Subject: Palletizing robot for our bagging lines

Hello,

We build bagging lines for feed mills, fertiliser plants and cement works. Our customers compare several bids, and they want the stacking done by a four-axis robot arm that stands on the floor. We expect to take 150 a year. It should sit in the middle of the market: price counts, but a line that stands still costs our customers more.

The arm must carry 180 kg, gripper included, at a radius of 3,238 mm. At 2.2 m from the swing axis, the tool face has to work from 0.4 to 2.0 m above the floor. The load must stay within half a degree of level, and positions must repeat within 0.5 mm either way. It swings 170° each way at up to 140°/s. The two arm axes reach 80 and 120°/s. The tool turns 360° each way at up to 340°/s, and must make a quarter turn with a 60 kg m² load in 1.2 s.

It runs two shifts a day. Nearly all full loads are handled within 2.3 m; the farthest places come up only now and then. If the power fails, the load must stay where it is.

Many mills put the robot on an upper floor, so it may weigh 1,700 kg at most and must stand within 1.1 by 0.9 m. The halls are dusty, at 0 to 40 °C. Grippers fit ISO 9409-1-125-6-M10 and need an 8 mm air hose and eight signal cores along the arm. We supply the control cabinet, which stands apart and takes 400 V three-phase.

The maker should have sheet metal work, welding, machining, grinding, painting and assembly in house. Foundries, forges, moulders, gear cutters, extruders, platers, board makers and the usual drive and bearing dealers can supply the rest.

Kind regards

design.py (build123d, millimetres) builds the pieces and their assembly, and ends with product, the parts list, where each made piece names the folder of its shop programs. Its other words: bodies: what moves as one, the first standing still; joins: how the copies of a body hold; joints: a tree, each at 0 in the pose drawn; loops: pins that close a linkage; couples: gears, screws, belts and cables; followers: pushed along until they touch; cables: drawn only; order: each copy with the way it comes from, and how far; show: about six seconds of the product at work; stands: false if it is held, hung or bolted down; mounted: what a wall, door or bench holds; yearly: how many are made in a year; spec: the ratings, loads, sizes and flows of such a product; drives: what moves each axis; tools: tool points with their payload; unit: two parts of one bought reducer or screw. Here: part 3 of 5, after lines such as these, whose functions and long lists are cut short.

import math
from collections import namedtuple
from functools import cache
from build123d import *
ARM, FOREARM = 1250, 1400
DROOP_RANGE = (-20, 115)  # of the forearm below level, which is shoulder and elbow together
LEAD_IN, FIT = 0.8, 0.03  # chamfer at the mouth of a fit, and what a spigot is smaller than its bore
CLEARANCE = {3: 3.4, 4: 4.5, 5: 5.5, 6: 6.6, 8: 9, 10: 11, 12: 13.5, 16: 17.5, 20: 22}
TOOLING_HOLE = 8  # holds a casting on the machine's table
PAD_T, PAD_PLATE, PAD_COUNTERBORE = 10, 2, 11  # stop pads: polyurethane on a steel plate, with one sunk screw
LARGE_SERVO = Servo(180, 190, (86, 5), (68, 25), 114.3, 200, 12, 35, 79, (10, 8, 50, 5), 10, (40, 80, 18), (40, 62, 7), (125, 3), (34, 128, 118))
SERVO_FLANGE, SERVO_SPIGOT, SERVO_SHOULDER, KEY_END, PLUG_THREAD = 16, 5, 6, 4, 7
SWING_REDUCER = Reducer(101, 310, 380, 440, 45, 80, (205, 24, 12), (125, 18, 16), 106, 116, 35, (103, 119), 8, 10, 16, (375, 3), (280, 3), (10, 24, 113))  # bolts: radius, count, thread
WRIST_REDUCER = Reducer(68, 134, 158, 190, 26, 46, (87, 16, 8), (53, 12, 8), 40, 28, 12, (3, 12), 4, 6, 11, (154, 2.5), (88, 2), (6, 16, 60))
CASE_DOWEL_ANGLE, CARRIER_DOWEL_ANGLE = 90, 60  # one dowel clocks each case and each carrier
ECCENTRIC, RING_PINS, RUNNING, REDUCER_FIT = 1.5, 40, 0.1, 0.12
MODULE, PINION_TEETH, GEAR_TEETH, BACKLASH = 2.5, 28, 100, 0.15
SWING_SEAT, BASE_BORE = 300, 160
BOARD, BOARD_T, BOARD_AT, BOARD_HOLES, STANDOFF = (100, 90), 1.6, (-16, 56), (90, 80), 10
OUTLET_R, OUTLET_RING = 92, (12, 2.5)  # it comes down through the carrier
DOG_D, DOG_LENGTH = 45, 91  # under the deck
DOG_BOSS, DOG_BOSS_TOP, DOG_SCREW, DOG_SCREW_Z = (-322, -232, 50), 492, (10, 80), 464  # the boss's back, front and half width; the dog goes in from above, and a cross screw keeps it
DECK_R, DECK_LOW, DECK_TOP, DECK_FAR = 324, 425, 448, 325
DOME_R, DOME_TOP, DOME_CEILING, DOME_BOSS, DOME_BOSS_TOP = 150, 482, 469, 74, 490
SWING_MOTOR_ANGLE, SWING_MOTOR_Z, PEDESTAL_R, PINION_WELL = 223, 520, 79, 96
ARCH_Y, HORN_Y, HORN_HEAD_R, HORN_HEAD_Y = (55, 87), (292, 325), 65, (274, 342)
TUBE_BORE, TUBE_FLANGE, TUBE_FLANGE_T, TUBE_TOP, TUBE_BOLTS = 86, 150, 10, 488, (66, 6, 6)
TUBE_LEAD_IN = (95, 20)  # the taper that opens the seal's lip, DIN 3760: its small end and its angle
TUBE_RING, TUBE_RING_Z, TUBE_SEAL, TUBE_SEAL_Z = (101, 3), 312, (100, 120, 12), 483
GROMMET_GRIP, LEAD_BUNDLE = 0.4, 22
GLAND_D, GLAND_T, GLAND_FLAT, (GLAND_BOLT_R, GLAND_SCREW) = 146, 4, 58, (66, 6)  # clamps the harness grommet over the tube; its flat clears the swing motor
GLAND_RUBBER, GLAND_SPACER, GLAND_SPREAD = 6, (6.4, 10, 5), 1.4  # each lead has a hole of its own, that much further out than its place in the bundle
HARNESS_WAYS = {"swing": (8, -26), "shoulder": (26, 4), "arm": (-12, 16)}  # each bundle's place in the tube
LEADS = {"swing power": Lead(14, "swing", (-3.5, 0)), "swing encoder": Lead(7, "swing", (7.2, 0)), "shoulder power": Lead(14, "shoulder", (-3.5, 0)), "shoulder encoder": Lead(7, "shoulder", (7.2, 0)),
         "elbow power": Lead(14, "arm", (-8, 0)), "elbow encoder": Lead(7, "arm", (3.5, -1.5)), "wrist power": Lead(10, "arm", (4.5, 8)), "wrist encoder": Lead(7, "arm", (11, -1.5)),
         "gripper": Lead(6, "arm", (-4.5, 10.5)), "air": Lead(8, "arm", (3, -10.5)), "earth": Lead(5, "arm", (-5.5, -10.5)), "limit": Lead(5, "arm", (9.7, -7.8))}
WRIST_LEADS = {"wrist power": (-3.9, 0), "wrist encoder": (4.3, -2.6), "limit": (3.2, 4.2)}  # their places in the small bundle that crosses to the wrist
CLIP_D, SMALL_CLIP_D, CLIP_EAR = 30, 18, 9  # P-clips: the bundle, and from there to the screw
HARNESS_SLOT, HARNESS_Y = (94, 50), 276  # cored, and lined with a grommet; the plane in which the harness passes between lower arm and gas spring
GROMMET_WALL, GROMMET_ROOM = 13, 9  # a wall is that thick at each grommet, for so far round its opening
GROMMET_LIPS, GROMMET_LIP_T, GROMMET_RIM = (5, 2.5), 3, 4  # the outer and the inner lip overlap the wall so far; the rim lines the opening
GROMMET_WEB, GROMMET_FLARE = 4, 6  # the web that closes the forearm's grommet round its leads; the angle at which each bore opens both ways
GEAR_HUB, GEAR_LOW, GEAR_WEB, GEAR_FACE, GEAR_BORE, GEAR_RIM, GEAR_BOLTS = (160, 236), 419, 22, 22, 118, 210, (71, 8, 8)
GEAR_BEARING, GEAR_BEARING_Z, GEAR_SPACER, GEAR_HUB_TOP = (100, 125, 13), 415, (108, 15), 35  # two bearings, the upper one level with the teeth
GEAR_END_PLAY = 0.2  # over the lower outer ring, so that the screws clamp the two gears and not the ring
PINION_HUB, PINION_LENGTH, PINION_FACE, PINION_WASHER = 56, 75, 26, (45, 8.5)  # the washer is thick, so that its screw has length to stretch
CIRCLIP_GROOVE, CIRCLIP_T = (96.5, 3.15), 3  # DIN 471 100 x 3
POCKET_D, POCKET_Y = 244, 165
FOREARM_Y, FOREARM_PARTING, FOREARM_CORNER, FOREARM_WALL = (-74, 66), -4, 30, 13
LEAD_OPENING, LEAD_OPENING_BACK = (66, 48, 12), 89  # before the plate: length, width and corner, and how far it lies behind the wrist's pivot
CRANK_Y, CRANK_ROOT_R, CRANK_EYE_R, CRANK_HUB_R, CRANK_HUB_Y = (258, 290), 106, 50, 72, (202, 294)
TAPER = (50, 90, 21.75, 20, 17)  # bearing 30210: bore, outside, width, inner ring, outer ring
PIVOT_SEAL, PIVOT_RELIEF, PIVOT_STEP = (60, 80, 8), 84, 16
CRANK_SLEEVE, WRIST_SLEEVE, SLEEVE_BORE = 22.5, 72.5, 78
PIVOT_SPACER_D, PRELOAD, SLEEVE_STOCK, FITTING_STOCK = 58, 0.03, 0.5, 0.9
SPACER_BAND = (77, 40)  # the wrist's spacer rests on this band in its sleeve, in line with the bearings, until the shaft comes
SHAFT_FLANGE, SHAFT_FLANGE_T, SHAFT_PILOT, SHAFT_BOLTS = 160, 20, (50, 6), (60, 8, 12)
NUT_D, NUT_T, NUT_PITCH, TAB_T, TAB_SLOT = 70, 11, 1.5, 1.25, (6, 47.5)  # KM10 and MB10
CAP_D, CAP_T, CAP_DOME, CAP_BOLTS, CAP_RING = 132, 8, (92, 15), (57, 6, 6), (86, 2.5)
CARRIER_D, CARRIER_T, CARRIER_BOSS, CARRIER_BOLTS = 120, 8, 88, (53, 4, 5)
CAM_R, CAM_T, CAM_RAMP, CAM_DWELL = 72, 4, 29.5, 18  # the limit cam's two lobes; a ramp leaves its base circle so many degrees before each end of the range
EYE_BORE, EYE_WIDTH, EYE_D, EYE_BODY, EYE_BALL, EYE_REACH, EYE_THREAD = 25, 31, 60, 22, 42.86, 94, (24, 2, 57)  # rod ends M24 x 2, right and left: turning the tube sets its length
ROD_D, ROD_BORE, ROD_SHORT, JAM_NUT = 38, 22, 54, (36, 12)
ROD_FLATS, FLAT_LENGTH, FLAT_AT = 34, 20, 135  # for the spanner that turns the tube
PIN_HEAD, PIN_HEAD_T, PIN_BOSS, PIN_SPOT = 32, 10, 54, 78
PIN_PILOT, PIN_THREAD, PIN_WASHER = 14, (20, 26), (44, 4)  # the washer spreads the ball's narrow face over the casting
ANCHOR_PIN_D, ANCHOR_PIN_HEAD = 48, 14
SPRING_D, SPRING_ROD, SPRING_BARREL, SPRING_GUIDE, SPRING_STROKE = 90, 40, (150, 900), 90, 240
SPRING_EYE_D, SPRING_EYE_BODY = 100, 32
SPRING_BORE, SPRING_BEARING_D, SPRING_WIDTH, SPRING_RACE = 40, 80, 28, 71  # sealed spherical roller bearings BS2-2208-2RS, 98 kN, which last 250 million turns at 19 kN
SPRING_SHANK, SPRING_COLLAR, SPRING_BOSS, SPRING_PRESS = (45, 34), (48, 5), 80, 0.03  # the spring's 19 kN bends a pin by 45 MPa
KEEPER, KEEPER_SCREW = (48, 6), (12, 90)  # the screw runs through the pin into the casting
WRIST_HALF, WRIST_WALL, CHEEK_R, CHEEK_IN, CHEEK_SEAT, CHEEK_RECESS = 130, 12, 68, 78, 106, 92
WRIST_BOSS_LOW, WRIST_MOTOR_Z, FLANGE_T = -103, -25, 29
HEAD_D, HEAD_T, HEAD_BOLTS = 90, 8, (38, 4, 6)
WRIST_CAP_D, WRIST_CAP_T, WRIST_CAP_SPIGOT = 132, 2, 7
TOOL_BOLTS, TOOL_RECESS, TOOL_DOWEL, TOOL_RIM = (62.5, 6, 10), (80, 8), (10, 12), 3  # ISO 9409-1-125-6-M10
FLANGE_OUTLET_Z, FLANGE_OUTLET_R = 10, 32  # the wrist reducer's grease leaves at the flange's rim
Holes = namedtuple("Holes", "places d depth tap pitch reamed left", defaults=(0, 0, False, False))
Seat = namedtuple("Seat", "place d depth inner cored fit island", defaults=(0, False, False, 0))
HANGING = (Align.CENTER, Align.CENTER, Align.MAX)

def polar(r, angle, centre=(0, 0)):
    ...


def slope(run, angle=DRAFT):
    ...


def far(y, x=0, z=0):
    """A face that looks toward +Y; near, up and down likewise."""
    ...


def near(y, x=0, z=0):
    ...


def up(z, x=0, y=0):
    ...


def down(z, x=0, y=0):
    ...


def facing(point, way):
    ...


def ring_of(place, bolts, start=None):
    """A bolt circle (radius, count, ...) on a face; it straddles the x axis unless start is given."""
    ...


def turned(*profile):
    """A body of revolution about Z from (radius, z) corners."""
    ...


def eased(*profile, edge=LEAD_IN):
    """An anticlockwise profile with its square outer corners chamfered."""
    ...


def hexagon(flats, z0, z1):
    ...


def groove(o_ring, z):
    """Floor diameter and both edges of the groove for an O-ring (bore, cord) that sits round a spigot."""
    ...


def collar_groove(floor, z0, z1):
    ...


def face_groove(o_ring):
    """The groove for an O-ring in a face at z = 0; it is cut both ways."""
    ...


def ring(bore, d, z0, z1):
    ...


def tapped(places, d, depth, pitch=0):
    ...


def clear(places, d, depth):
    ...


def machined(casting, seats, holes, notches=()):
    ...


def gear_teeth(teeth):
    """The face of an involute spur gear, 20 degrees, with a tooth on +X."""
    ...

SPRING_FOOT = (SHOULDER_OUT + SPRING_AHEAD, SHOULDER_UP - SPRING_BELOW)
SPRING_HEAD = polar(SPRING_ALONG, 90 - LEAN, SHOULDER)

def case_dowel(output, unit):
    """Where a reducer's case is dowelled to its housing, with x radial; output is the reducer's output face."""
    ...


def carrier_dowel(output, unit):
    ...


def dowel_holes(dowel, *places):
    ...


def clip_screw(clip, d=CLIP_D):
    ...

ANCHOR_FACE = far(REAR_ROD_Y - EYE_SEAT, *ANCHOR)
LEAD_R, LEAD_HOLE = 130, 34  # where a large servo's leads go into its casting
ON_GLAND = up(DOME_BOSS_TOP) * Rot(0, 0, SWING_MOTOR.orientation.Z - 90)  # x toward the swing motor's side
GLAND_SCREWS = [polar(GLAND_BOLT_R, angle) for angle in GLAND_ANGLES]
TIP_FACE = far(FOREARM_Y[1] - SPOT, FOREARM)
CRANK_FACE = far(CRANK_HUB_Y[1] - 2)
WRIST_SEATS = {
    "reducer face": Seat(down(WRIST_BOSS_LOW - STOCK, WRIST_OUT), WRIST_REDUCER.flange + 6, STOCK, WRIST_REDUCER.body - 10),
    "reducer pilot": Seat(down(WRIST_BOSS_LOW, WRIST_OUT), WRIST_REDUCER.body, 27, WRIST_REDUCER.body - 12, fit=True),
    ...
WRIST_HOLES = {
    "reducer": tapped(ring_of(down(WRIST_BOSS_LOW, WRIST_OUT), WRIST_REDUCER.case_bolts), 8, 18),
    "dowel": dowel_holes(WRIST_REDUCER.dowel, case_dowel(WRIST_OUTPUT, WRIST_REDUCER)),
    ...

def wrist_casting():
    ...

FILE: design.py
def make_wrist():
    return machined(wrist_casting(), WRIST_SEATS, WRIST_HOLES)


# ================================================================ swing drive
DOG_HELD = DOG_BOSS_TOP - DECK_LOW
DOG_PROFILE = eased((0, -DOG_HELD), ((DOG_D - FIT) / 2, -DOG_HELD), ((DOG_D - FIT) / 2, DOG_LENGTH), (0, DOG_LENGTH))
DOG_HOLES = {"screw": clear([facing((-DOG_D / 2, 0, DECK_LOW - DOG_SCREW_Z), (-1, 0, 0))], DOG_SCREW[0], DOG_D)}


def make_swing_dog():
    with BuildPart() as dog:
        add(turned(*DOG_PROFILE))
    return machined(dog.part, {}, DOG_HOLES)


GEAR_BEARINGS = (GEAR_BEARING_Z, GEAR_BEARING_Z + GEAR_BEARING[2] + GEAR_SPACER[1])
CIRCLIP_Z = GEAR_BEARINGS[1] + GEAR_BEARING[2]
TUBE_SHOULDER, TUBE_LENGTH = GEAR_BEARING_Z - SWING_SEAT, TUBE_TOP - SWING_SEAT
TUBE_TAPER = round(slope((GEAR_BEARING[0] - TUBE_LEAD_IN[0]) / 2, 90 - TUBE_LEAD_IN[1]), 1)
TUBE_PROFILE = eased((TUBE_BORE / 2, -TUBE_FLANGE_T), (TUBE_FLANGE / 2, -TUBE_FLANGE_T), (TUBE_FLANGE / 2, 0), ((SWING_REDUCER.bore - FIT) / 2, 0), ((SWING_REDUCER.bore - FIT) / 2, TUBE_SHOULDER),
                     (GEAR_BEARING[0] / 2, TUBE_SHOULDER), (GEAR_BEARING[0] / 2, TUBE_LENGTH - TUBE_TAPER), (TUBE_LEAD_IN[0] / 2, TUBE_LENGTH), (TUBE_BORE / 2, TUBE_LENGTH))
TUBE_GROOVES = [groove(TUBE_RING, TUBE_RING_Z - SWING_SEAT), (CIRCLIP_GROOVE[0], CIRCLIP_Z - SWING_SEAT, CIRCLIP_Z - SWING_SEAT + CIRCLIP_GROOVE[1])]
TUBE_HOLES = {"screws": clear(ring_of(down(-TUBE_FLANGE_T), TUBE_BOLTS), 6, TUBE_FLANGE_T)}


def make_cable_tube():
    with BuildPart() as tube:
        add(turned(*TUBE_PROFILE))
        add([collar_groove(*sizes) for sizes in TUBE_GROOVES], mode=Mode.SUBTRACT)
    return machined(tube.part, {}, TUBE_HOLES)


def gland_hole(lead):
    return tuple(centre + GLAND_SPREAD * aside for centre, aside in zip(HARNESS_WAYS[lead.bundle], lead.place))


def gland_outline(screw_hole):
    """What the harness grommet and its clamping plate have in common, as they lie on the turret."""
    frame = ON_GLAND * up(-DOME_BOSS_TOP)
    with BuildSketch() as blank:
        Circle(GLAND_D / 2)
        with Locations(frame * Pos(GLAND_FLAT, 0)):
            Rectangle(GLAND_D, GLAND_D, align=(Align.MIN, Align.CENTER), mode=Mode.SUBTRACT)
        with Locations(frame), Locations(*GLAND_SCREWS):
            Circle(screw_hole / 2, mode=Mode.SUBTRACT)
    return blank.sketch

@cache
def grommet_blank():
    with BuildSketch() as blank:
        add(gland_outline(GLAND_SPACER[1] - GROMMET_GRIP))
        for lead in LEADS.values():
            with Locations(gland_hole(lead)):
                Circle((lead.d - GROMMET_GRIP) / 2, mode=Mode.SUBTRACT)
    return blank.sketch


def make_harness_grommet():
    with BuildPart() as grommet:
        extrude(grommet_blank(), GLAND_RUBBER)
    return grommet.part


@cache
def gland_plate_blank():
    with BuildSketch() as blank:
        add(gland_outline(CLEARANCE[GLAND_SCREW]))
        Circle(TUBE_BORE / 2, mode=Mode.SUBTRACT)
    return blank.sketch


def make_gland_plate():
    with BuildPart() as plate:
        extrude(gland_plate_blank(), GLAND_T)
    return plate.part


def lipped_grommet(opening, rim, web=0):
    """It is pressed into a wall whose outer face is z = 0, and holds that wall between two lips; opening gives its outline, grown by so much."""
    with BuildPart() as grommet:
        extrude(opening(GROMMET_GRIP / 2), -GROMMET_WALL)
        for face, lip in zip((Location(), down(-GROMMET_WALL)), GROMMET_LIPS):
            extrude(face * opening(lip), GROMMET_LIP_T)
        chamfer([edge for end in grommet.faces().sort_by(Axis.Z)[::len(grommet.faces()) - 1] for edge in end.edges()], GROMMET_LIP_T / 2)
        for face in (up((web - GROMMET_WALL) / 2), down((-web - GROMMET_WALL) / 2)):
            extrude(face * opening(-rim), GROMMET_WALL, taper=-GROMMET_FLARE, mode=Mode.SUBTRACT)
    return grommet.part


def slot_opening(grown):
    with BuildSketch() as opening:
        SlotOverall(*(size + 2 * grown for size in HARNESS_SLOT))
    return opening.sketch


def round_opening(grown):
    with BuildSketch() as opening:
        Circle(LEAD_HOLE / 2 + grown)
    return opening.sketch


def window_opening(grown):
    length, width, corner = LEAD_OPENING
    with BuildSketch() as opening:
        RectangleRounded(length + 2 * grown, width + 2 * grown, corner + grown)
    return opening.sketch


def make_slot_grommet():
    return lipped_grommet(slot_opening, GROMMET_RIM)


def make_lead_grommet():
    return lipped_grommet(round_opening, (LEAD_HOLE - LEAD_BUNDLE) / 2)


def make_window_grommet():
    with BuildPart() as grommet:
        add(lipped_grommet(window_opening, GROMMET_RIM, GROMMET_WEB))
        for name, (across, over) in WRIST_LEADS.items():
            with Locations((-GLAND_SPREAD * over, GLAND_SPREAD * across)):
                Hole((LEADS[name].d - GROMMET_GRIP) / 2)
    return grommet.part


ON_GEAR = Rot(0, 0, SWING_MOTOR_ANGLE)  # a tooth points into a gap of the pinion
GEAR_SEAT, GEAR_UPPER_SEAT, GEAR_TOP = GEAR_BEARINGS[0] + GEAR_BEARING[2] + GEAR_END_PLAY - GEAR_LOW, GEAR_BEARINGS[1] - GEAR_LOW, GEAR_WEB + GEAR_FACE
GEAR_TIP, PINION_TIP = (MODULE * (teeth + 2) for teeth in (GEAR_TEETH, PINION_TEETH))
GEAR_PROFILE = eased((GEAR_BEARING[1] / 2, 0), (GEAR_HUB[0] / 2, 0), (GEAR_HUB[0] / 2 + 3, 3), (GEAR_HUB[1] / 2, 3), (GEAR_HUB[1] / 2, GEAR_WEB - 1), (GEAR_HUB[1] / 2 + 1, GEAR_WEB), (GEAR_TIP / 2, GEAR_WEB), (GEAR_TIP / 2, GEAR_TOP),
                     (GEAR_RIM / 2, GEAR_TOP), (GEAR_RIM / 2, GEAR_HUB_TOP + 1), (GEAR_RIM / 2 - 1, GEAR_HUB_TOP), (GEAR_BEARING[1] / 2, GEAR_HUB_TOP), (GEAR_BEARING[1] / 2, GEAR_UPPER_SEAT),
                     (GEAR_BORE / 2, GEAR_UPPER_SEAT), (GEAR_BORE / 2, GEAR_SEAT), (GEAR_BEARING[1] / 2, GEAR_SEAT), edge=0.5)
GEAR_HOLES = {"screws": clear(ring_of(up(GEAR_HUB_TOP), GEAR_BOLTS), 8, GEAR_HUB_TOP)}


def tooth_gaps(teeth, z0, z1):
    """What the hob takes out."""
    with BuildPart() as gaps:
        with BuildSketch(Plane.XY.offset(z0)):
            Circle(MODULE * (teeth + 4) / 2)
            add(gear_teeth(teeth), mode=Mode.SUBTRACT)
        extrude(amount=z1 - z0)
    return gaps.part


def make_centre_gear():
    with BuildPart() as gear:
        add(turned(*GEAR_PROFILE))
        add(tooth_gaps(GEAR_TEETH, GEAR_WEB - 1, GEAR_TOP + 1), mode=Mode.SUBTRACT)
    return machined(gear.part, {}, GEAR_HOLES)


def keyway(servo, z0, z1):
    """The slot in a hub for a servo's key (DIN 6885), on +X."""
    width, height, _, sunk = servo.key
    return Solid.make_box(servo.shaft / 2 + height - sunk + 0.3, width, z1 - z0, Plane((0, -width / 2, z0)))


PINION_PROFILE = eased((LARGE_SERVO.shaft / 2, 0), (PINION_TIP / 2, 0), (PINION_TIP / 2, PINION_FACE), (PINION_HUB / 2 + 1, PINION_FACE), (PINION_HUB / 2, PINION_FACE + 1),
                       (PINION_HUB / 2, PINION_LENGTH), (LARGE_SERVO.shaft / 2, PINION_LENGTH), edge=0.5)


def make_swing_pinion():
    with BuildPart() as pinion:
        add(turned(*PINION_PROFILE))
        add(tooth_gaps(PINION_TEETH, -1, PINION_FACE + 1), mode=Mode.SUBTRACT)
        add(keyway(LARGE_SERVO, -1, PINION_LENGTH + 1), mode=Mode.SUBTRACT)
    return pinion.part


WASHER_PROFILE = eased((CLEARANCE[10] / 2, 0), (PINION_WASHER[0] / 2, 0), (PINION_WASHER[0] / 2, PINION_WASHER[1]), (CLEARANCE[10] / 2, PINION_WASHER[1]), edge=0.5)


def make_pinion_washer():
    with BuildPart() as washer:
        add(turned(*WASHER_PROFILE))
    return washer.part


# ================================================================ the two passive pivots
JOURNAL, SEAL_TRACK = (TAPER[0] - FIT / 2) / 2, (PIVOT_SEAL[0] - FIT) / 2  # both are ground; the inner rings slide on by hand, and the nut draws them up
SHAFT_END = TAB_T + NUT_T + 2
CRANK_BACKS = (CRANK_HUB_Y[0] + PIVOT_STEP, CRANK_HUB_Y[0] + PIVOT_STEP + 2 * TAPER[2] + CRANK_SLEEVE)  # y of the inner rings' backs
WRIST_BACKS = (FOREARM_Y[0] + PIVOT_STEP, FOREARM_Y[0] + PIVOT_STEP + 2 * TAPER[2] + WRIST_SLEEVE)
CRANK_NUT, WRIST_NUT = CRANK_BACKS[1] - POCKET_Y, 2 * CHEEK_SEAT + 1  # along each shaft, where its tab washer lies


def nut_end(z):
    """The threaded end for a KM10 nut whose washer lies at z."""
    r = TAPER[0] / 2
    return [(JOURNAL, z + 2), (r, z + 3), (r, z + SHAFT_END - 1.2), (r - 1.2, z + SHAFT_END), (0, z + SHAFT_END)]


def nut_relief(z):
    return TAPER[0] - 2.4, z + 1, z + 4


def tab_slot(z):
    """The slot for an MB10 washer's inner tab, on +X."""
    with BuildPart() as slot:
        with BuildSketch(Plane.YZ.offset(TAB_SLOT[1] - TAPER[0] / 2 - 0.2)), Locations((0, z + SHAFT_END / 2)):
            SlotCenterToCenter(SHAFT_END + 2, TAB_SLOT[0], rotation=90)
        extrude(amount=5)
    return slot.part


CRANK_SHAFT_PROFILE = eased((0, -SHAFT_PILOT[1]), ((SHAFT_PILOT[0] - FIT) / 2, -SHAFT_PILOT[1]), ((SHAFT_PILOT[0] - FIT) / 2, 0), (SHAFT_FLANGE / 2, 0), (SHAFT_FLANGE / 2, SHAFT_FLANGE_T), (SEAL_TRACK + 4, SHAFT_FLANGE_T),
                            (SEAL_TRACK, SHAFT_FLANGE_T + 4), (SEAL_TRACK, CRANK_BACKS[0] - POCKET_Y), (JOURNAL, CRANK_BACKS[0] - POCKET_Y), *nut_end(CRANK_NUT))
CRANK_SHAFT_HOLES = {"screws": clear(ring_of(up(SHAFT_FLANGE_T), SHAFT_BOLTS), 12, SHAFT_FLANGE_T)}
WRIST_SHAFT_PROFILE = eased((0, -HEAD_T), (HEAD_D / 2, -HEAD_T), (HEAD_D / 2, 0), (SEAL_TRACK, 0), (SEAL_TRACK, WRIST_BACKS[0] + CHEEK_SEAT), (JOURNAL, WRIST_BACKS[0] + CHEEK_SEAT), *nut_end(WRIST_NUT))
WRIST_SHAFT_HOLES = {"screws": clear(ring_of(down(-HEAD_T), HEAD_BOLTS), 6, HEAD_T)}


def make_crank_shaft():
    with BuildPart() as shaft:
        add(turned(*CRANK_SHAFT_PROFILE))
        add([collar_groove(*nut_relief(CRANK_NUT)), tab_slot(CRANK_NUT)], mode=Mode.SUBTRACT)
    return machined(shaft.part, {}, CRANK_SHAFT_HOLES)


def make_wrist_shaft():
    with BuildPart() as shaft:
        add(turned(*WRIST_SHAFT_PROFILE))
        add([collar_groove(*nut_relief(WRIST_NUT)), tab_slot(WRIST_NUT)], mode=Mode.SUBTRACT)
    return machined(shaft.part, {}, WRIST_SHAFT_HOLES)


def bush_profile(bore, d, length):
    return eased((bore / 2, 0), (d / 2, 0), (d / 2, length), (bore / 2, length), edge=0.5)


CRANK_SLEEVE_PROFILE, WRIST_SLEEVE_PROFILE = (bush_profile(SLEEVE_BORE, TAPER[1] - 0.1, length) for length in (CRANK_SLEEVE, WRIST_SLEEVE))
COLLAR_PROFILE = bush_profile(TAPER[0] + 2 * FIT, 2 * SEAL_TRACK, WRIST_NUT - CHEEK_SEAT - WRIST_BACKS[1])
SPACER_PROFILE = bush_profile(GEAR_BEARING[0] + 0.2, *GEAR_SPACER)
CRANK_SPACER, WRIST_SPACER = (sleeve + 2 * (TAPER[2] - TAPER[3]) - PRELOAD for sleeve in (CRANK_SLEEVE, WRIST_SLEEVE))
CRANK_SPACER_PROFILE, BAND_FROM = bush_profile(TAPER[0] + 0.2, PIVOT_SPACER_D, CRANK_SPACER), round((WRIST_SPACER - SPACER_BAND[1]) / 2)
WRIST_SPACER_PROFILE = eased((TAPER[0] / 2 + 0.1, 0), (PIVOT_SPACER_D / 2, 0), (PIVOT_SPACER_D / 2, BAND_FROM), (SPACER_BAND[0] / 2, BAND_FROM), (SPACER_BAND[0] / 2, BAND_FROM + SPACER_BAND[1]),
                             (PIVOT_SPACER_D / 2, BAND_FROM + SPACER_BAND[1]), (PIVOT_SPACER_D / 2, WRIST_SPACER), (TAPER[0] / 2 + 0.1, WRIST_SPACER), edge=0.5)
KEEPER_PROFILE = bush_profile(CLEARANCE[KEEPER_SCREW[0]], *KEEPER)


def make_crank_sleeve():
    with BuildPart() as sleeve:
        add(turned(*CRANK_SLEEVE_PROFILE))
    return sleeve.part


def make_crank_spacer():
    with BuildPart() as spacer:
        add(turned(*CRANK_SPACER_PROFILE))
    return spacer.part


def make_wrist_sleeve():
    with BuildPart() as sleeve:
        add(turned(*WRIST_SLEEVE_PROFILE))
    return sleeve.part


def make_wrist_spacer():
    with BuildPart() as spacer:
        add(turned(*WRIST_SPACER_PROFILE))
    return spacer.part


def make_wrist_collar():
    with BuildPart() as collar:
        add(turned(*COLLAR_PROFILE))
    return collar.part


def make_gear_spacer():
    with BuildPart() as spacer:
        add(turned(*SPACER_PROFILE))
    return spacer.part


def make_spring_keeper():
    with BuildPart() as keeper:
        add(turned(*KEEPER_PROFILE))
    return keeper.part


SPIGOT_R = (TAPER[1] - FIT) / 2
CAP_SPIGOT = CRANK_FACE.position.Y - CRANK_BACKS[1] + TAPER[2] - TAPER[4]  # both spigots hold the outer rings and their sleeve against the shoulder
CARRIER_SPIGOT = TIP_FACE.position.Y - WRIST_BACKS[1] + TAPER[2] - TAPER[4]
CAP_PROFILE = eased((PIVOT_RELIEF / 2, -CAP_SPIGOT), (SPIGOT_R, -CAP_SPIGOT), (SPIGOT_R, 0), (CAP_D / 2, 0), (CAP_D / 2, CAP_T), (CAP_DOME[0] / 2 + 4, CAP_T), (CAP_DOME[0] / 2, CAP_DOME[1]), (0, CAP_DOME[1]),
                    (0, CAP_T + 1), (NUT_D / 2 + 3, CAP_T + 1), (NUT_D / 2 + 3, 5.5 - CAP_SPIGOT), (PIVOT_RELIEF / 2, 5.5 - CAP_SPIGOT), edge=0.5)
CAP_GROOVE = groove(CAP_RING, -3.5)
CAP_HOLES = {"screws": clear(ring_of(up(CAP_T), CAP_BOLTS), 6, CAP_T)}
CARRIER_PROFILE = eased((PIVOT_RELIEF / 2, -CARRIER_SPIGOT), (SPIGOT_R, -CARRIER_SPIGOT), (SPIGOT_R, 0), (CARRIER_D / 2, 0), (CARRIER_D / 2, CARRIER_T - CAM_T), (CARRIER_BOSS / 2, CARRIER_T - CAM_T),
                        (CARRIER_BOSS / 2, CARRIER_T), (SEAL_TRACK + 3, CARRIER_T), (SEAL_TRACK + 3, CARRIER_T - 2), (PIVOT_SEAL[1] / 2, CARRIER_T - 2), (PIVOT_SEAL[1] / 2, 8 - CARRIER_SPIGOT), (PIVOT_RELIEF / 2, 8 - CARRIER_SPIGOT), edge=0.5)
CARRIER_HOLES = {"screws": clear(ring_of(up(CARRIER_T - CAM_T), CARRIER_BOLTS), 5, CARRIER_T - CAM_T)}


def make_crank_cap():
    with BuildPart() as cap:
        add(turned(*CAP_PROFILE))
        add(collar_groove(*CAP_GROOVE), mode=Mode.SUBTRACT)
    return machined(cap.part, {}, CAP_HOLES)


def make_seal_carrier():
    with BuildPart() as carrier:
        add(turned(*CARRIER_PROFILE))
    return machined(carrier.part, {}, CARRIER_HOLES)


@cache
def limit_cam_blank():
    """On the forearm's tip, with x along the forearm; the level wrist's switch stands over the angle of the forearm's droop."""
    base = CARRIER_D / 2
    rise = math.degrees(math.acos(base / CAM_R))
    with BuildSketch() as blank:
        Circle(base)
        for end, onward in zip(DROOP_RANGE, (-1, 1)):
            foot, crest, last, heel = (end + onward * (angle - CAM_RAMP) for angle in (0, rise, rise + CAM_DWELL, rise + CAM_DWELL + 10))
            with BuildLine():
                Polyline(polar(CAM_R, last), polar(base - 2, heel), (0, 0), polar(base, foot), polar(CAM_R, crest))
                ThreePointArc(polar(CAM_R, crest), polar(CAM_R, (crest + last) / 2), polar(CAM_R, last))
            make_face()
        Circle(CARRIER_BOSS / 2 + 0.15, mode=Mode.SUBTRACT)
        with Locations(*ring_of(Location(), CARRIER_BOLTS)):
            Circle(CLEARANCE[CARRIER_BOLTS[2]] / 2, mode=Mode.SUBTRACT)
    return blank.sketch


def make_limit_cam():
    with BuildPart() as cam:
        extrude(limit_cam_blank(), CAM_T)
    return cam.part


WRIST_CAP_PROFILE = eased((CHEEK_RECESS / 2 - 4, -WRIST_CAP_SPIGOT), (CHEEK_RECESS / 2 + 0.04, -WRIST_CAP_SPIGOT), (CHEEK_RECESS / 2 + 0.04, 0), (WRIST_CAP_D / 2, 0), (WRIST_CAP_D / 2, WRIST_CAP_T), (0, WRIST_CAP_T),
                          (0, -1), (CHEEK_RECESS / 2 - 4, -1))


def make_wrist_cap():
    with BuildPart() as cap:
        add(turned(*WRIST_CAP_PROFILE))
    return cap.part


# ================================================================ tool flange (origin on the reducer's output, Z toward the tool)
FLANGE_PROFILE = eased((0, 0), (WRIST_REDUCER.carrier / 2, 0), (WRIST_REDUCER.carrier / 2, -TOOL_RIM), (WRIST_REDUCER.flange / 2, -TOOL_RIM), (WRIST_REDUCER.flange / 2, FLANGE_T),
                       (TOOL_RECESS[0] / 2, FLANGE_T), (TOOL_RECESS[0] / 2, FLANGE_T - TOOL_RECESS[1]), (0, FLANGE_T - TOOL_RECESS[1]))
FLANGE_SUNK, FLANGE_OUTLET = 10, facing((-WRIST_REDUCER.flange / 2, 0, FLANGE_OUTLET_Z), (-1, 0, 0))
FLANGE_SEATS = {f"screw {k}": Seat(at, 15, FLANGE_SUNK) for k, at in enumerate(ring_of(up(FLANGE_T), WRIST_REDUCER.carrier_bolts))}
FLANGE_HOLES = {
    "screws": clear(ring_of(up(FLANGE_T), WRIST_REDUCER.carrier_bolts), 8, FLANGE_T),
    "tool": tapped(ring_of(up(FLANGE_T), TOOL_BOLTS), 10, 16),
    "dowel": Holes([up(FLANGE_T, TOOL_BOLTS[0])], *TOOL_DOWEL),
    "carrier dowel": dowel_holes(WRIST_REDUCER.dowel, carrier_dowel(Location(), WRIST_REDUCER))._replace(reamed=True),
    "zero": Holes([down(-TOOL_RIM, *polar(WRIST_REDUCER.case_bolts[0], CASE_DOWEL_ANGLE))], WRIST_REDUCER.dowel[0], FLANGE_T + TOOL_RIM + 1, reamed=True),  # at zero a pin slides through it into the case's dowel hole
    "outlet way": Holes([FLANGE_OUTLET], TOOLING_HOLE, WRIST_REDUCER.flange / 2 - FLANGE_OUTLET_R + 4),
    "outlet plug": tapped([FLANGE_OUTLET], 10, 11, 1),
    "outlet": Holes([down(0, -FLANGE_OUTLET_R)], TOOLING_HOLE, FLANGE_OUTLET_Z),
}


def make_tool_flange():
    with BuildPart() as flange:
        add(turned(*FLANGE_PROFILE))
    return machined(flange.part, FLANGE_SEATS, FLANGE_HOLES)


# ================================================================ rods and their pins
ROD_THREAD = EYE_REACH - ROD_SHORT + 6


def rod_holes(centres):
    right, left = (tapped([end], EYE_THREAD[0], ROD_THREAD, EYE_THREAD[1]) for end in (down(ROD_SHORT), up(centres - ROD_SHORT)))
    return {"right": right, "left": left._replace(left=True)}


def rod_flats(centres, face):
    """The spanner flats on one side; face is near or far."""
    return [face(0, 0, z) * up(ROD_FLATS / 2) for z in (FLAT_AT, centres - FLAT_AT)]


def rod_tube(centres):
    with BuildPart() as tube:
        add(ring(ROD_BORE, ROD_D, ROD_SHORT, centres - ROD_SHORT))
        with Locations(*rod_flats(centres, near), *rod_flats(centres, far)):
            Box(ROD_D, FLAT_LENGTH, ROD_D, align=(Align.CENTER, Align.CENTER, Align.MIN), mode=Mode.SUBTRACT)
    return machined(tube.part, {}, rod_holes(centres))


def make_rear_rod():
    return rod_tube(ARM)


def make_front_rod():
    return rod_tube(FOREARM)


PIN_JOURNAL, PIN_GRIP, PIN_RELIEF = (EYE_BORE - FIT) / 2, PIN_WASHER[1] + EYE_WIDTH, (16.4, 5)
ANCHOR_BODY = HORN_HEAD_Y[1] - ANCHOR_FACE.position.Y
PIN_TIP, RELIEF_GROOVE = -PIN_PILOT - PIN_THREAD[1], (PIN_RELIEF[0], -PIN_PILOT - PIN_RELIEF[1], -PIN_PILOT)
PIN_SHANK = [(0, PIN_TIP), (PIN_THREAD[0] / 2 - 2, PIN_TIP), (PIN_THREAD[0] / 2, PIN_TIP + 2), (PIN_THREAD[0] / 2, -PIN_PILOT), (PIN_JOURNAL - LEAD_IN, -PIN_PILOT), (PIN_JOURNAL, LEAD_IN - PIN_PILOT), (PIN_JOURNAL, PIN_GRIP)]


def pin_head(z0, z1):
    """A hexagon's corners as they are turned."""
    return [(PIN_HEAD / 2 + 3, z0 + 1.5), (PIN_HEAD / 2 + 3, z1 - 2), (PIN_HEAD / 2 - 0.5, z1), (0, z1)]


LINK_PIN_PROFILE = [*PIN_SHANK, (PIN_HEAD / 2 - 0.5, PIN_GRIP), *pin_head(PIN_GRIP, PIN_GRIP + PIN_HEAD_T)]
ANCHOR_PIN_PROFILE = [*PIN_SHANK, (PIN_HEAD / 2 - 1, PIN_GRIP), ((ANCHOR_PIN_D - FIT) / 2, PIN_GRIP + 9), ((ANCHOR_PIN_D - FIT) / 2, ANCHOR_BODY - 1), (PIN_HEAD / 2 + 3, ANCHOR_BODY),
                      *pin_head(ANCHOR_BODY, ANCHOR_BODY + ANCHOR_PIN_HEAD)[1:]]
SPRING_JOURNAL, SPRING_SHANK_R, KEEPER_SEAT = (SPRING_BORE - FIT / 2) / 2, (SPRING_SHANK[0] + SPRING_PRESS) / 2, SPRING_COLLAR[1] + SPRING_WIDTH  # both are ground
SPRING_PIN_PROFILE = eased((CLEARANCE[KEEPER_SCREW[0]] / 2, -SPRING_SHANK[1]), (SPRING_SHANK_R, -SPRING_SHANK[1]), (SPRING_SHANK_R, 0), (SPRING_COLLAR[0] / 2, 0), (SPRING_COLLAR[0] / 2, SPRING_COLLAR[1]),
                           (SPRING_JOURNAL, SPRING_COLLAR[1]), (SPRING_JOURNAL, KEEPER_SEAT - 0.5), (CLEARANCE[KEEPER_SCREW[0]] / 2, KEEPER_SEAT - 0.5))


def make_link_pin():
    with BuildPart() as pin:
        add(turned(*LINK_PIN_PROFILE))
        add(hexagon(PIN_HEAD, PIN_TIP, PIN_GRIP + PIN_HEAD_T), mode=Mode.INTERSECT)
        add(collar_groove(*RELIEF_GROOVE), mode=Mode.SUBTRACT)
    return pin.part


def make_spring_pin():
    with BuildPart() as pin:
        add(turned(*SPRING_PIN_PROFILE))
    return pin.part


def make_anchor_pin():
    with BuildPart() as pin:
        add(turned(*ANCHOR_PIN_PROFILE))
        add(ring(0, 2 * PIN_HEAD, ANCHOR_BODY + 1, ANCHOR_BODY + ANCHOR_PIN_HEAD).cut(hexagon(PIN_HEAD, ANCHOR_BODY, ANCHOR_BODY + ANCHOR_PIN_HEAD)), mode=Mode.SUBTRACT)
        add(collar_groove(*RELIEF_GROOVE), mode=Mode.SUBTRACT)
    return pin.part


# ================================================================ bought: servos (flange on z = 0, shaft down, socket on +X)
def servo_stack(servo):
    """Where front bearing, stator, rear bearing, brake and encoder begin and end."""
    width, stator_end = servo.bearing[2], round(0.6 * servo.length)
    return (4, 4 + width), (width + 14, stator_end), (stator_end + 10, stator_end + 10 + width), (stator_end + 14 + width, servo.length - 8), (servo.length - 2, servo.length + servo.cap[1] - 5)


def plug_place(servo):
    d, out, height = servo.plug
    return facing((out - d / 2, 0, height), (1, 0, 0))


def make_servo_housing(servo):
    half, front, stator, rear, brake, encoder = servo.frame / 2, *servo_stack(servo)
    bearing, plug = servo.bearing[1] / 2, servo.plug
    with BuildPart() as housing:
        with BuildSketch():
            RectangleRounded(servo.frame, servo.frame, 0.2 * servo.frame)
            with PolarLocations(servo.circle / 2, 4, 45):
                Circle(CLEARANCE[servo.screw] / 2, mode=Mode.SUBTRACT)
        extrude(amount=SERVO_FLANGE)
        with BuildSketch(Plane.XY.offset(SERVO_FLANGE)) as frame:
            Rectangle(servo.frame - 2, servo.frame - 2)
            with GridLocations(servo.frame, servo.frame, 2, 2):
                Circle(0.22 * servo.frame, mode=Mode.SUBTRACT)
            fillet(frame.vertices(), 4)
        extrude(amount=servo.length - SERVO_FLANGE)
        with BuildSketch(Plane.XY.offset(SERVO_FLANGE + 6)), PolarLocations(half, 4), GridLocations(0, 0.36 * servo.frame, 1, 2):  # cooling grooves
            Rectangle(10, 0.05 * servo.frame)
        extrude(amount=servo.length - SERVO_FLANGE - 20, mode=Mode.SUBTRACT)
        with Locations(up(servo.length)), PolarLocations(half - 12, 4), GridLocations(0, 0.4 * servo.frame, 1, 2):  # the end bell's tie screws
            Hole(4.5, 3)
        add(turned(*eased((0, -SERVO_SPIGOT), ((servo.spigot - FIT) / 2, -SERVO_SPIGOT), ((servo.spigot - FIT) / 2, servo.length), (servo.step[0] / 2, servo.length), (servo.step[0] / 2, servo.length + servo.step[1]),
                          (servo.cap[0] / 2, servo.length + servo.step[1]), (servo.cap[0] / 2, servo.length + servo.cap[1]), (0, servo.length + servo.cap[1]))))
        with BuildSketch(Plane.YZ.offset(half - 6)), Locations((0, plug[2] - 0.2 * plug[0])):  # terminal box
            RectangleRounded(1.6 * plug[0], 2 * plug[0], 5)
        extrude(amount=plug[1] - plug[0] / 2 - half + 6)
        add(plug_place(servo) * ring(0, plug[0] - 6, 0, PLUG_THREAD))
        add(face_groove(servo.face_ring), mode=Mode.SUBTRACT)
        add(turned((0, -SERVO_SPIGOT), (servo.seal[1] / 2, -SERVO_SPIGOT), (servo.seal[1] / 2, front[0]), (bearing, front[0]), (bearing, front[1] + 2), (0.4 * servo.frame, front[1] + 2), (0.4 * servo.frame, rear[0] - 2),
                   (bearing, rear[0] - 2), (bearing, rear[1]), (bearing - 5, rear[1]), (bearing - 5, brake[0]), (0.36 * servo.frame, brake[0]), (0.36 * servo.frame, brake[1] + 2), (10, brake[1] + 2), (10, encoder[0]),
                   (servo.cap[0] / 2 - 4, encoder[0]), (servo.cap[0] / 2 - 4, encoder[1] + 2), (0, encoder[1] + 2)), mode=Mode.SUBTRACT)
    return housing.part


def make_servo_stator(servo):
    z0, z1 = servo_stack(servo)[1]
    with BuildPart() as stator:
        add(ring(servo.frame / 2, 0.8 * servo.frame, z0, z1))
        with BuildSketch(Plane.XY.offset(z0)), PolarLocations(0.31 * servo.frame, 12):  # slots between the twelve wound teeth
            Rectangle(0.13 * servo.frame, 3)
        extrude(amount=z1 - z0, mode=Mode.SUBTRACT)
        add(ring(0.56 * servo.frame, 0.74 * servo.frame, z0 - 6, z1 + 6))
    return stator.part


def key_place(servo):
    return Pos(servo.shaft / 2 - servo.key[3], 0, KEY_END + servo.key[2] / 2 - servo.shaft_length) * Rot(0, 90, 0)


def make_servo_rotor(servo):
    front, stator, rear, brake, encoder = servo_stack(servo)
    shaft, journal, magnets = (servo.shaft - FIT) / 2, (servo.bearing[0] - RUNNING) / 2, servo.frame / 4 - 1
    with BuildPart() as rotor:
        add(turned((0, -servo.shaft_length), (shaft - LEAD_IN, -servo.shaft_length), (shaft, LEAD_IN - servo.shaft_length), (shaft, -SERVO_SHOULDER), (journal, -SERVO_SHOULDER), (journal, front[1] + RUNNING),
                   (journal + 4, front[1] + RUNNING), (journal + 4, stator[0]), (magnets, stator[0]), (magnets, stator[1]), (journal + 4, stator[1]), (journal + 4, rear[0] - RUNNING), (journal, rear[0] - RUNNING),
                   (journal, brake[1]), (6, brake[1]), (6, encoder[0] + 12), (0, encoder[0] + 12)))
        with BuildSketch(key_place(servo)):
            SlotOverall(servo.key[2], servo.key[0])
        extrude(amount=servo.key[1], mode=Mode.SUBTRACT)
    return machined(rotor.part, {}, {"end": servo_end(servo)})


def servo_end(servo):
    return tapped([down(-servo.shaft_length)], servo.end_screw, 2.6 * servo.end_screw)


def make_servo_bearing(servo):
    bore, d, width = servo.bearing
    with BuildPart() as bearing:
        add(turned(*bush_profile(bore, d, width)))
        add([ring(bore + 10, d - 10, z - 0.6, z + 0.6) for z in (0, width)], mode=Mode.SUBTRACT)
    return bearing.part


def make_servo_brake(servo):
    z0, z1 = servo_stack(servo)[3]
    with BuildPart() as brake:
        add(ring(servo.bearing[0] + 0.5, 0.68 * servo.frame, z0, z1))
        add(ring(0.54 * servo.frame, servo.frame, z1 - 10, z1 - 4), mode=Mode.SUBTRACT)  # the lined disc, between armature and pressure plate
    return brake.part


def make_servo_encoder(servo):
    z0, z1 = servo_stack(servo)[4]
    with BuildPart() as encoder:
        add(turned((6.2, z0), (24, z0), (24, z1 - 3), (21, z1), (0, z1), (0, z0 + 13), (6.2, z0 + 13)))
    return encoder.part


def make_servo_plug(servo):
    """An angled, keyed plug for power, brake and encoder; its leads leave toward the flange."""
    d, out, height = servo.plug
    with BuildPart() as plug:
        with Locations(plug_place(servo)):
            add(turned(*eased((0, 0), (d / 2 + 2, 0), (d / 2 + 2, 8), (d / 2, 8), (d / 2, d + 2), (0, d + 2))))
        with Locations(up(height, out + 2)):
            add(turned(*eased((0, -d - 4), (0.4 * d, -d - 4), (0.4 * d, 0), (0, 0))))
        add(plug_place(servo) * ring(0, d - 6, 0, PLUG_THREAD + 1), mode=Mode.SUBTRACT)
    return plug.part


# ================================================================ bought: cycloidal reducers (output face on z = 0, body below)
def reducer_stack(unit):
    """Radius of the main bearings' journals; where the first bearing, the discs and the second bearing begin and end."""
    first = unit.stand + unit.seal
    return round(0.45 * unit.carrier), (first, first + unit.bearing), (first + unit.bearing, unit.length - 4 - unit.bearing), (unit.length - 4 - unit.bearing, unit.length - 4)


def reducer_posts(unit):
    """The three crankshafts and, between them, the three posts that tie the carrier's plates: place and diameter."""
    journal = reducer_stack(unit)[0]
    return [(at, 0.8 * unit.planet) for at in ring_of(Location(), (unit.crank, 3), 0)] + [(at, journal / 2 - unit.bore / 4) for at in ring_of(Location(), (journal / 2 + unit.bore / 4, 3))]


def case_ring_z(unit):
    return -unit.flange_to - 9


def case_sunk(unit):
    return 9 if unit is WRIST_REDUCER else 0


def make_reducer_case(unit):
    body, inside, (_, first, discs, second) = (unit.body - REDUCER_FIT) / 2, unit.carrier / 2 + 5, reducer_stack(unit)
    with BuildPart() as case:
        add(turned(*eased((inside, -unit.length), (body, -unit.length), (body, -unit.flange_to), (unit.flange / 2, -unit.flange_to), (unit.flange / 2, -unit.flange_from), (body, -unit.flange_from), (body, -unit.stand),
                          (inside, -unit.stand), (inside, -discs[0]), (inside - 3, -discs[0]), (inside - 3, -discs[1]), (inside, -discs[1]))))
        with Locations(up(-discs[0] - 1)), PolarLocations(inside - 3, RING_PINS):
            Cylinder(unit.carrier / 90, discs[1] - discs[0] - 2, align=HANGING)
        add(collar_groove(*groove(unit.case_ring, case_ring_z(unit))), mode=Mode.SUBTRACT)
        bolts = ring_of(up(-unit.flange_from), unit.case_bolts)
        add([at * ring(0, CLEARANCE[unit.case_bolts[2]], unit.flange_from - unit.flange_to, 0) for at in bolts], mode=Mode.SUBTRACT)
        add(case_dowel(Location(), unit) * ring(0, unit.dowel[0], 0, unit.flange_to - unit.flange_from), mode=Mode.SUBTRACT)
        if case_sunk(unit):
            add([at * ring(0, 14, -case_sunk(unit), 0) for at in bolts], mode=Mode.SUBTRACT)
    return case.part


def carrier_holes(unit):
    holes = {"output": tapped(ring_of(Location(), unit.carrier_bolts), unit.carrier_bolts[2], 1.6 * unit.carrier_bolts[2] + (unit is WRIST_REDUCER))}
    return holes | ({"tube": tapped(ring_of(Location(), TUBE_BOLTS), 6, 14)} if unit is SWING_REDUCER else {})


def make_reducer_carrier(unit):
    rim, (journal, first, discs, second) = (unit.carrier - REDUCER_FIT) / 2, reducer_stack(unit)
    with BuildPart() as carrier:
        add(turned(*eased((unit.bore / 2, -discs[0]), (journal - RUNNING, -discs[0]), (journal - RUNNING, RUNNING - first[0]), (rim, RUNNING - first[0]), (rim, 0), (unit.bore / 2, 0))))
        add(turned((unit.bore / 2, -unit.length), (journal + 5, -unit.length), (journal + 5, -second[1] - RUNNING), (journal - RUNNING, -second[1] - RUNNING), (journal - RUNNING, -discs[1]), (unit.bore / 2, -discs[1])))
        if unit.gears[1] < unit.length:
            add(ring(0, 2 * (unit.crank + unit.planet) + 4, -unit.gears[1] - 2, 0), mode=Mode.SUBTRACT)
        add([at * ring(0, d, -discs[1], -discs[0]) for at, d in reducer_posts(unit)])
        for at, d in reducer_posts(unit)[:3]:  # each crankshaft carries a spur gear
            add([at * ring(0, 2 * unit.planet, -unit.gears[1], -unit.gears[0]), at * ring(0, d, -unit.gears[1] - 2 * (unit.gears[1] < unit.length), 2 - unit.gears[0])])
        add(face_groove(unit.face_ring), mode=Mode.SUBTRACT)
        add(carrier_dowel(Location(), unit) * ring(0, unit.dowel[0], 0, unit.dowel[1] / 2 + 1), mode=Mode.SUBTRACT)
        if unit is SWING_REDUCER:  # the grease's way out
            add([up(0, OUTLET_R) * cut for cut in (ring(0, TOOLING_HOLE, -discs[0], 0), face_groove(OUTLET_RING))], mode=Mode.SUBTRACT)
    return machined(carrier.part, {}, carrier_holes(unit))


def disc_places(unit):
    z0, z1 = reducer_stack(unit)[2]
    return [up(-z0 - RUNNING), down(RUNNING - z1)]


def make_reducer_disc(unit):
    z0, z1 = reducer_stack(unit)[2]
    reach = unit.carrier / 2 + 1.5 - unit.carrier / 90
    with BuildPart() as disc:
        with BuildSketch():
            Circle(reach)
            with PolarLocations(reach + unit.carrier / 90, RING_PINS - 1):
                Circle(unit.carrier / 90 + 2 * ECCENTRIC, mode=Mode.SUBTRACT)
            Circle(unit.bore / 2 + ECCENTRIC, mode=Mode.SUBTRACT)
            for k, (at, d) in enumerate(reducer_posts(unit)):
                with Locations(at):
                    Circle(d / 2 + (ECCENTRIC if k > 2 else 0), mode=Mode.SUBTRACT)
        extrude(amount=(z0 - z1) / 2 + 1)
    return disc.part


def main_bearing_places(unit):
    return [up(-end) for _, end in reducer_stack(unit)[1::2]]


def make_main_bearing(unit):
    bore, d = 2 * reducer_stack(unit)[0], unit.carrier + 10
    with BuildPart() as bearing:
        add(turned(*bush_profile(bore, d, unit.bearing)))
        add([ring(bore + 9, d - 9, z - 1, z + 1) for z in (0, unit.bearing)], mode=Mode.SUBTRACT)
    return bearing.part

def make_swing_input_gear():
    """The hollow gear that turns the swing reducer's crankshafts; the centre gear is screwed to it."""
    unit = SWING_REDUCER
    z0, z1 = unit.gears
    with BuildPart() as gear:
        add(turned(*eased((GEAR_BORE / 2, z0), (unit.crank - unit.planet - 1, z0), (unit.crank - unit.planet - 1, z1), (GEAR_BEARING[1] / 2, z1), (GEAR_BEARING[1] / 2, TUBE_SHOULDER), (GEAR_BORE / 2, TUBE_SHOULDER), edge=0.5)))
    return machined(gear.part, {}, {"gear": SWING_GEAR_HOLES})


SWING_GEAR_HOLES = tapped(ring_of(up(SWING_REDUCER.gears[1]), GEAR_BOLTS), 8, SWING_REDUCER.gears[1] - SWING_REDUCER.gears[0])
INPUT_WALL = 16  # between a servo's shaft and the head of its end screw


def make_input_gear(servo, unit, output):
    """Keyed on a servo's shaft, it reaches through the reducer to its spur gears; output is how far off that face lies."""
    gear, hub, end, seat = unit.crank - unit.planet - 1, 0.8 * servo.shaft, unit.gears[0] - output, -servo.shaft_length - 2
    with BuildPart() as shaft:
        add(turned(*eased((servo.end_screw, end), (gear, end), (gear, unit.gears[1] - output + 1), (gear - 2, unit.gears[1] - output + 3), (gear - 2, seat - 10), (hub, seat - 4), (hub, -SERVO_SHOULDER), (servo.shaft / 2, -SERVO_SHOULDER),
                          (servo.shaft / 2, seat), (CLEARANCE[servo.end_screw] / 2, seat), (CLEARANCE[servo.end_screw] / 2, seat - INPUT_WALL), (servo.end_screw, seat - INPUT_WALL), edge=0.5)))
        add(keyway(servo, seat, 0), mode=Mode.SUBTRACT)
    return shaft.part


# ================================================================ bought: bearings, seals, joints
def make_taper_outer_ring():
    bore, d, _, _, width = TAPER
    with BuildPart() as cup:
        add(turned((36.7, 0), (d / 2 - 1, 0), (d / 2, 1), (d / 2, width - 0.5), (d / 2 - 0.5, width), (41.6, width)))
    return cup.part


def make_taper_inner_ring():
    """With its twenty rollers and their cage."""
    bore, _, back, width, _ = TAPER
    with BuildPart() as cone_ring:
        add(turned((bore / 2 + 0.5, back - width), (29.9, back - width), (29.9, 4.3), (28.8, 4.3), (31.8, 18), (35, 18), (35, back), (bore / 2 + 1, back), (bore / 2, back - 1), (bore / 2, back - width + 0.5)))
        add(turned((33.7, 3), (34.8, 3), (38.9, 19.3), (37.8, 19.3)))
        with PolarLocations(35, 20), Locations(Pos(0, 0, 11.15) * Rot(0, 14.12, 0)):
            Cone(4.45, 4.9, 13.6)
    return cone_ring.part


def thin_ring(bore, d):
    with BuildPart() as race:
        add(turned(*bush_profile(bore, d, GEAR_BEARING[2])))
        with Locations(up(GEAR_BEARING[2] / 2)):
            Torus(sum(GEAR_BEARING[:2]) / 4, 3.2, mode=Mode.SUBTRACT)
    return race.part


def make_gear_bearing_outer_ring():
    return thin_ring(GEAR_BEARING[1] - 8.75, GEAR_BEARING[1])


def make_gear_bearing_inner_ring():
    return thin_ring(GEAR_BEARING[0], GEAR_BEARING[0] + 8.75)


def make_gear_bearing_balls():
    circle = sum(GEAR_BEARING[:2]) / 2
    with BuildPart() as balls:
        add(ring(circle - 2.2, circle + 2.2, 5.25, 10.25))
        with Locations(up(GEAR_BEARING[2] / 2)), PolarLocations(circle / 2, 33):
            Sphere(3.125)
    return balls.part


def make_circlip():
    inner = CIRCLIP_GROOVE[0] / 2
    with BuildPart() as clip:
        with BuildSketch():
            with Locations((0, 1.8)):
                Circle(inner + 7.2)
            with Locations((0, -inner - 4)):
                RectangleRounded(24, 9, 2)
            Circle(inner, mode=Mode.SUBTRACT)
            Rectangle(9.8, 2 * inner, align=(Align.CENTER, Align.MAX), mode=Mode.SUBTRACT)
            with Locations((-8.4, -inner - 5), (8.4, -inner - 5)):
                Circle(1.75, mode=Mode.SUBTRACT)
        extrude(amount=CIRCLIP_T)
    return clip.part


def make_lip_seal(shaft, bore, width):
    """Air side on z = 0; the lip is smaller than its shaft, and the case larger than its bore."""
    r, room = shaft / 2, (bore - shaft) / 2 + 0.1
    corners = [(0.93, 0), (1, 0.1), (1, 0.9), (0.93, 1), (0.74, 1), (0.74, 0.28), (0.3, 0.28), (0.36, 0.6), (0.36, 0.88), (0.23, 0.95), (-0.13, 0.72), (0.18, 0.28), (0.2, 0)]
    with BuildPart() as seal:
        add(turned(*[(r + a * room, b * width) for a, b in corners]))
    return seal.part


def make_o_ring(bore, cord):
    with BuildPart() as o_ring:
        Torus((bore + cord) / 2, cord / 2)
    return o_ring.part


def make_lock_nut():
    with BuildPart() as nut:
        add(turned((TAPER[0] / 2, 0), (30.5, 0), (NUT_D / 2, 2.6), (NUT_D / 2, NUT_T - 0.5), (NUT_D / 2 - 0.5, NUT_T), (TAPER[0] / 2, NUT_T)))
        with PolarLocations(NUT_D / 2, 4):
            Box(5, 6, 2 * NUT_T, mode=Mode.SUBTRACT)
    return nut.part


def make_tab_washer():
    with BuildPart() as washer:
        with BuildSketch():
            Circle(30.5)
            with PolarLocations(33, 13):
                Rectangle(8, 6)
            Circle(TAPER[0] / 2 + 0.05, mode=Mode.SUBTRACT)
            with Locations((TAB_SLOT[1] - TAPER[0] / 2, 0)):
                Rectangle(4, TAB_SLOT[0] - 0.2, align=(Align.MIN, Align.CENTER))
        extrude(amount=TAB_T)
    return washer.part


def eye(d, width):
    """The head of a rod end or of the gas spring, with its bore along Y."""
    with BuildPart() as head:
        Cylinder(d / 2, width, rotation=(90, 0, 0))
        fillet(head.edges().filter_by(GeomType.CIRCLE), 3)
    return head.part


def make_rod_end():
    """With its two seals."""
    d, pitch, length = EYE_THREAD
    with BuildPart() as body:
        add(eye(EYE_D, EYE_BODY))
        add([face(0) * ring(EYE_BORE, 46, EYE_BODY / 2 - 1, EYE_BODY / 2 + 2) for face in (near, far)])
        add(turned((0, -EYE_REACH), (d / 2 - 1.4, -EYE_REACH), (d / 2, pitch - EYE_REACH), (d / 2, length - EYE_REACH), (d / 2 + 1.4, -32), (d / 2 + 1.9, -26), (0, -26)))
        Sphere(EYE_BALL / 2 + 0.03, mode=Mode.SUBTRACT)
    return body.part


def make_eye_ball():
    with BuildPart() as ball:
        Sphere(EYE_BALL / 2)
        Box(EYE_BALL, EYE_WIDTH, EYE_BALL, mode=Mode.INTERSECT)
        Cylinder(EYE_BORE / 2, EYE_WIDTH, rotation=(90, 0, 0), mode=Mode.SUBTRACT)
    return ball.part


SPRING_LENGTH = math.dist(SPRING_FOOT, SPRING_HEAD)
SPRING_SPARE = 5  # how much further the rod could come out


def spring_end(reach):
    neck = SPRING_EYE_D / 2
    with BuildPart() as end:
        add(eye(SPRING_EYE_D, SPRING_EYE_BODY))
        add(turned((0, neck - 8), (SPRING_EYE_BODY / 2 + 2, neck - 8), (SPRING_EYE_BODY / 2 + 3, neck + 2), (SPRING_ROD / 2 + 3, neck + 12), (SPRING_ROD / 2 + 3, neck + 26), (SPRING_ROD / 2, neck + 30), (SPRING_ROD / 2, reach), (0, reach)))
        add([far(0) * ring(0, SPRING_BEARING_D, -SPRING_WIDTH / 2, SPRING_WIDTH / 2), far(0) * ring(0, SPRING_RACE + 3, -SPRING_EYE_BODY, SPRING_EYE_BODY)], mode=Mode.SUBTRACT)
    return end.part


def make_spring_bearing_outer_ring():
    """With its two seals."""
    half = SPRING_WIDTH / 2
    with BuildPart() as race:
        add(up(-half) * turned(*bush_profile(SPRING_RACE - 4, SPRING_BEARING_D, SPRING_WIDTH)))
        Sphere(SPRING_RACE / 2 + 0.03, mode=Mode.SUBTRACT)
        add([face(0) * ring(SPRING_COLLAR[0] + RUNNING, SPRING_RACE, half - 2, half - 0.5) for face in (up, down)])
    return race.part


def make_spring_bearing_inner_ring():
    """With its two rows of sixteen barrel rollers."""
    half, land = SPRING_WIDTH / 2, SPRING_COLLAR[0] / 2
    with BuildPart() as rollers:
        for row in (-1, 1):
            with PolarLocations(SPRING_RACE / 2 - 5.3, 16, row * 5.6), Locations(up(row * 5.4) * Rot(0, -row * 10, 0)):
                Cylinder(5, 8.5)
        Sphere(SPRING_RACE / 2, mode=Mode.INTERSECT)
        add(turned(*eased((SPRING_BORE / 2, -half), (land, -half), (land, 2.5 - half), (land + 2.6, 0), (land, half - 2.5), (land, half), (SPRING_BORE / 2, half), edge=0.5)))
    return rollers.part


def make_spring_barrel():
    """Origin in its eye, Z toward the other eye."""
    top, mouth = SPRING_BARREL
    with BuildPart() as barrel:
        add(spring_end(top))
        add(turned((0, top - 20), (SPRING_ROD / 2, top - 20), (SPRING_D / 2, top + 10), (SPRING_D / 2, mouth - 5), (SPRING_D / 2 - 5, mouth), (0, mouth)))
        add(far(SPRING_D / 2 - 2, 0, top + 40) * hexagon(14, 0, 14))  # fill and bleed valve
        add(ring(0, SPRING_D - 18, top + 25, mouth - SPRING_GUIDE), mode=Mode.SUBTRACT)  # a long gas room keeps the force nearly even
        add(ring(0, SPRING_D - 14, mouth - SPRING_GUIDE - SPRING_STROKE - 40, mouth - SPRING_GUIDE), mode=Mode.SUBTRACT)
        add(ring(0, SPRING_ROD + RUNNING, mouth - SPRING_GUIDE, mouth), mode=Mode.SUBTRACT)
    return barrel.part


def make_spring_rod():
    piston = SPRING_LENGTH - SPRING_BARREL[1] + SPRING_GUIDE + SPRING_SPARE
    with BuildPart() as rod:
        add(spring_end(piston))
        add(ring(0, SPRING_D - 14 - RUNNING, piston, piston + 40))
    return rod.part


# ================================================================ bought: fasteners, fittings, sockets
SCREW_HEADS = {3: (5.5, 2.5), 4: (7, 3), 5: (8.5, 4), 6: (10, 5), 8: (13, 6), 10: (16, 8), 12: (18, 10), 16: (24, 14), 20: (30, 17)}  # head and key
BUTTON_HEADS = {5: (9.5, 2.75, 3), 6: (10.5, 3.3, 4)}


def shank(d, length):
    return [(0, -length), (d / 2 - 0.4, -length), (d / 2, 0.4 - length), (d / 2, 0)]


def make_cap_screw(d, length):
    head, key = SCREW_HEADS[d]
    with BuildPart() as screw:
        add(turned(*shank(d, length), (head / 2, 0), (head / 2, 0.9 * d), (0.44 * head, d), (0, d)))
        add(hexagon(key, 0.45 * d, d), mode=Mode.SUBTRACT)
    return screw.part


def make_button_screw(d, length):
    head, height, key = BUTTON_HEADS[d]
    with BuildPart() as screw:
        add(turned(*shank(d, length), (head / 2, 0), (head / 2, 0.15 * height), (0.42 * head, 0.55 * height), (0.24 * head, height), (0, height)))
        add(hexagon(key, 0.4 * height, height), mode=Mode.SUBTRACT)
    return screw.part


def make_jam_nut():
    flats, height = JAM_NUT
    with BuildPart() as nut:
        add(turned((EYE_THREAD[0] / 2, 0), (flats / 2 - 0.1, 0), (flats / 2 + 3, 2.3), (flats / 2 + 3, height - 2.3), (flats / 2 - 0.1, height), (EYE_THREAD[0] / 2, height)))
        add(hexagon(flats, 0, height), mode=Mode.INTERSECT)
    return nut.part


def make_key(servo):
    with BuildPart() as key:
        with BuildSketch():
            SlotOverall(servo.key[2], servo.key[0])
        extrude(amount=servo.key[1])
        chamfer(key.edges().group_by(Axis.Z)[-1], 0.3)
    return key.part


def make_bumper(size):
    with BuildPart() as bumper:
        with BuildSketch():
            RectangleRounded(*size, 2)
        extrude(amount=PAD_T)
        with Locations(up(PAD_T)):
            CounterBoreHole(CLEARANCE[6] / 2, PAD_COUNTERBORE / 2, PAD_T - PAD_PLATE)
    return bumper.part


def make_grease_nipple():
    with BuildPart() as nipple:
        add(turned(*shank(10, 5.5), (3, 0), (3, 3), (2.45, 4.4), (2.45, 5.8), (3.25, 6.8), (3.25, 7.9), (1.6, 10.5), (0, 10.5)))
        add(hexagon(11, 0, 3))
    return nipple.part


def make_grease_plug(d, length):
    with BuildPart() as plug:
        add(turned(*shank(d, length), (0, 0)))
        add(hexagon(d / 2, -length / 2, 0), mode=Mode.SUBTRACT)
    return plug.part


CLIP_BAND, CLIP_LEGS = 2.8, 2.2
CLIP_UP, SMALL_CLIP_UP = (d / 2 + CLIP_BAND for d in (CLIP_D, SMALL_CLIP_D))


def make_clip(d):
    """Steel band and rubber lining as one; the bundle runs along Y."""
    with BuildPart() as clip:
        with BuildSketch(Plane.XZ):
            with Locations((0, d / 2 + CLIP_BAND)):
                Circle(d / 2 + CLIP_BAND)
            Rectangle(d / 2 + CLIP_EAR + 7.5, CLIP_LEGS, align=Align.MIN)
            with Locations((0, d / 2 + CLIP_BAND)):
                Circle(d / 2, mode=Mode.SUBTRACT)
        extrude(amount=7.5, both=True)
        with Locations(clip_screw(Location(), d)):
            Cylinder(3.2, 2 * CLIP_LEGS, mode=Mode.SUBTRACT)
    return clip.part


def make_standoff():
    with BuildPart() as standoff:
        add([hexagon(5.5, 0, STANDOFF), turned(*shank(3, 6), (0, 0))])
        add(ring(0, 3, STANDOFF - 6, STANDOFF), mode=Mode.SUBTRACT)
    return standoff.part


SOCKET_FLANGE, SOCKET_DEEP = 5, 16
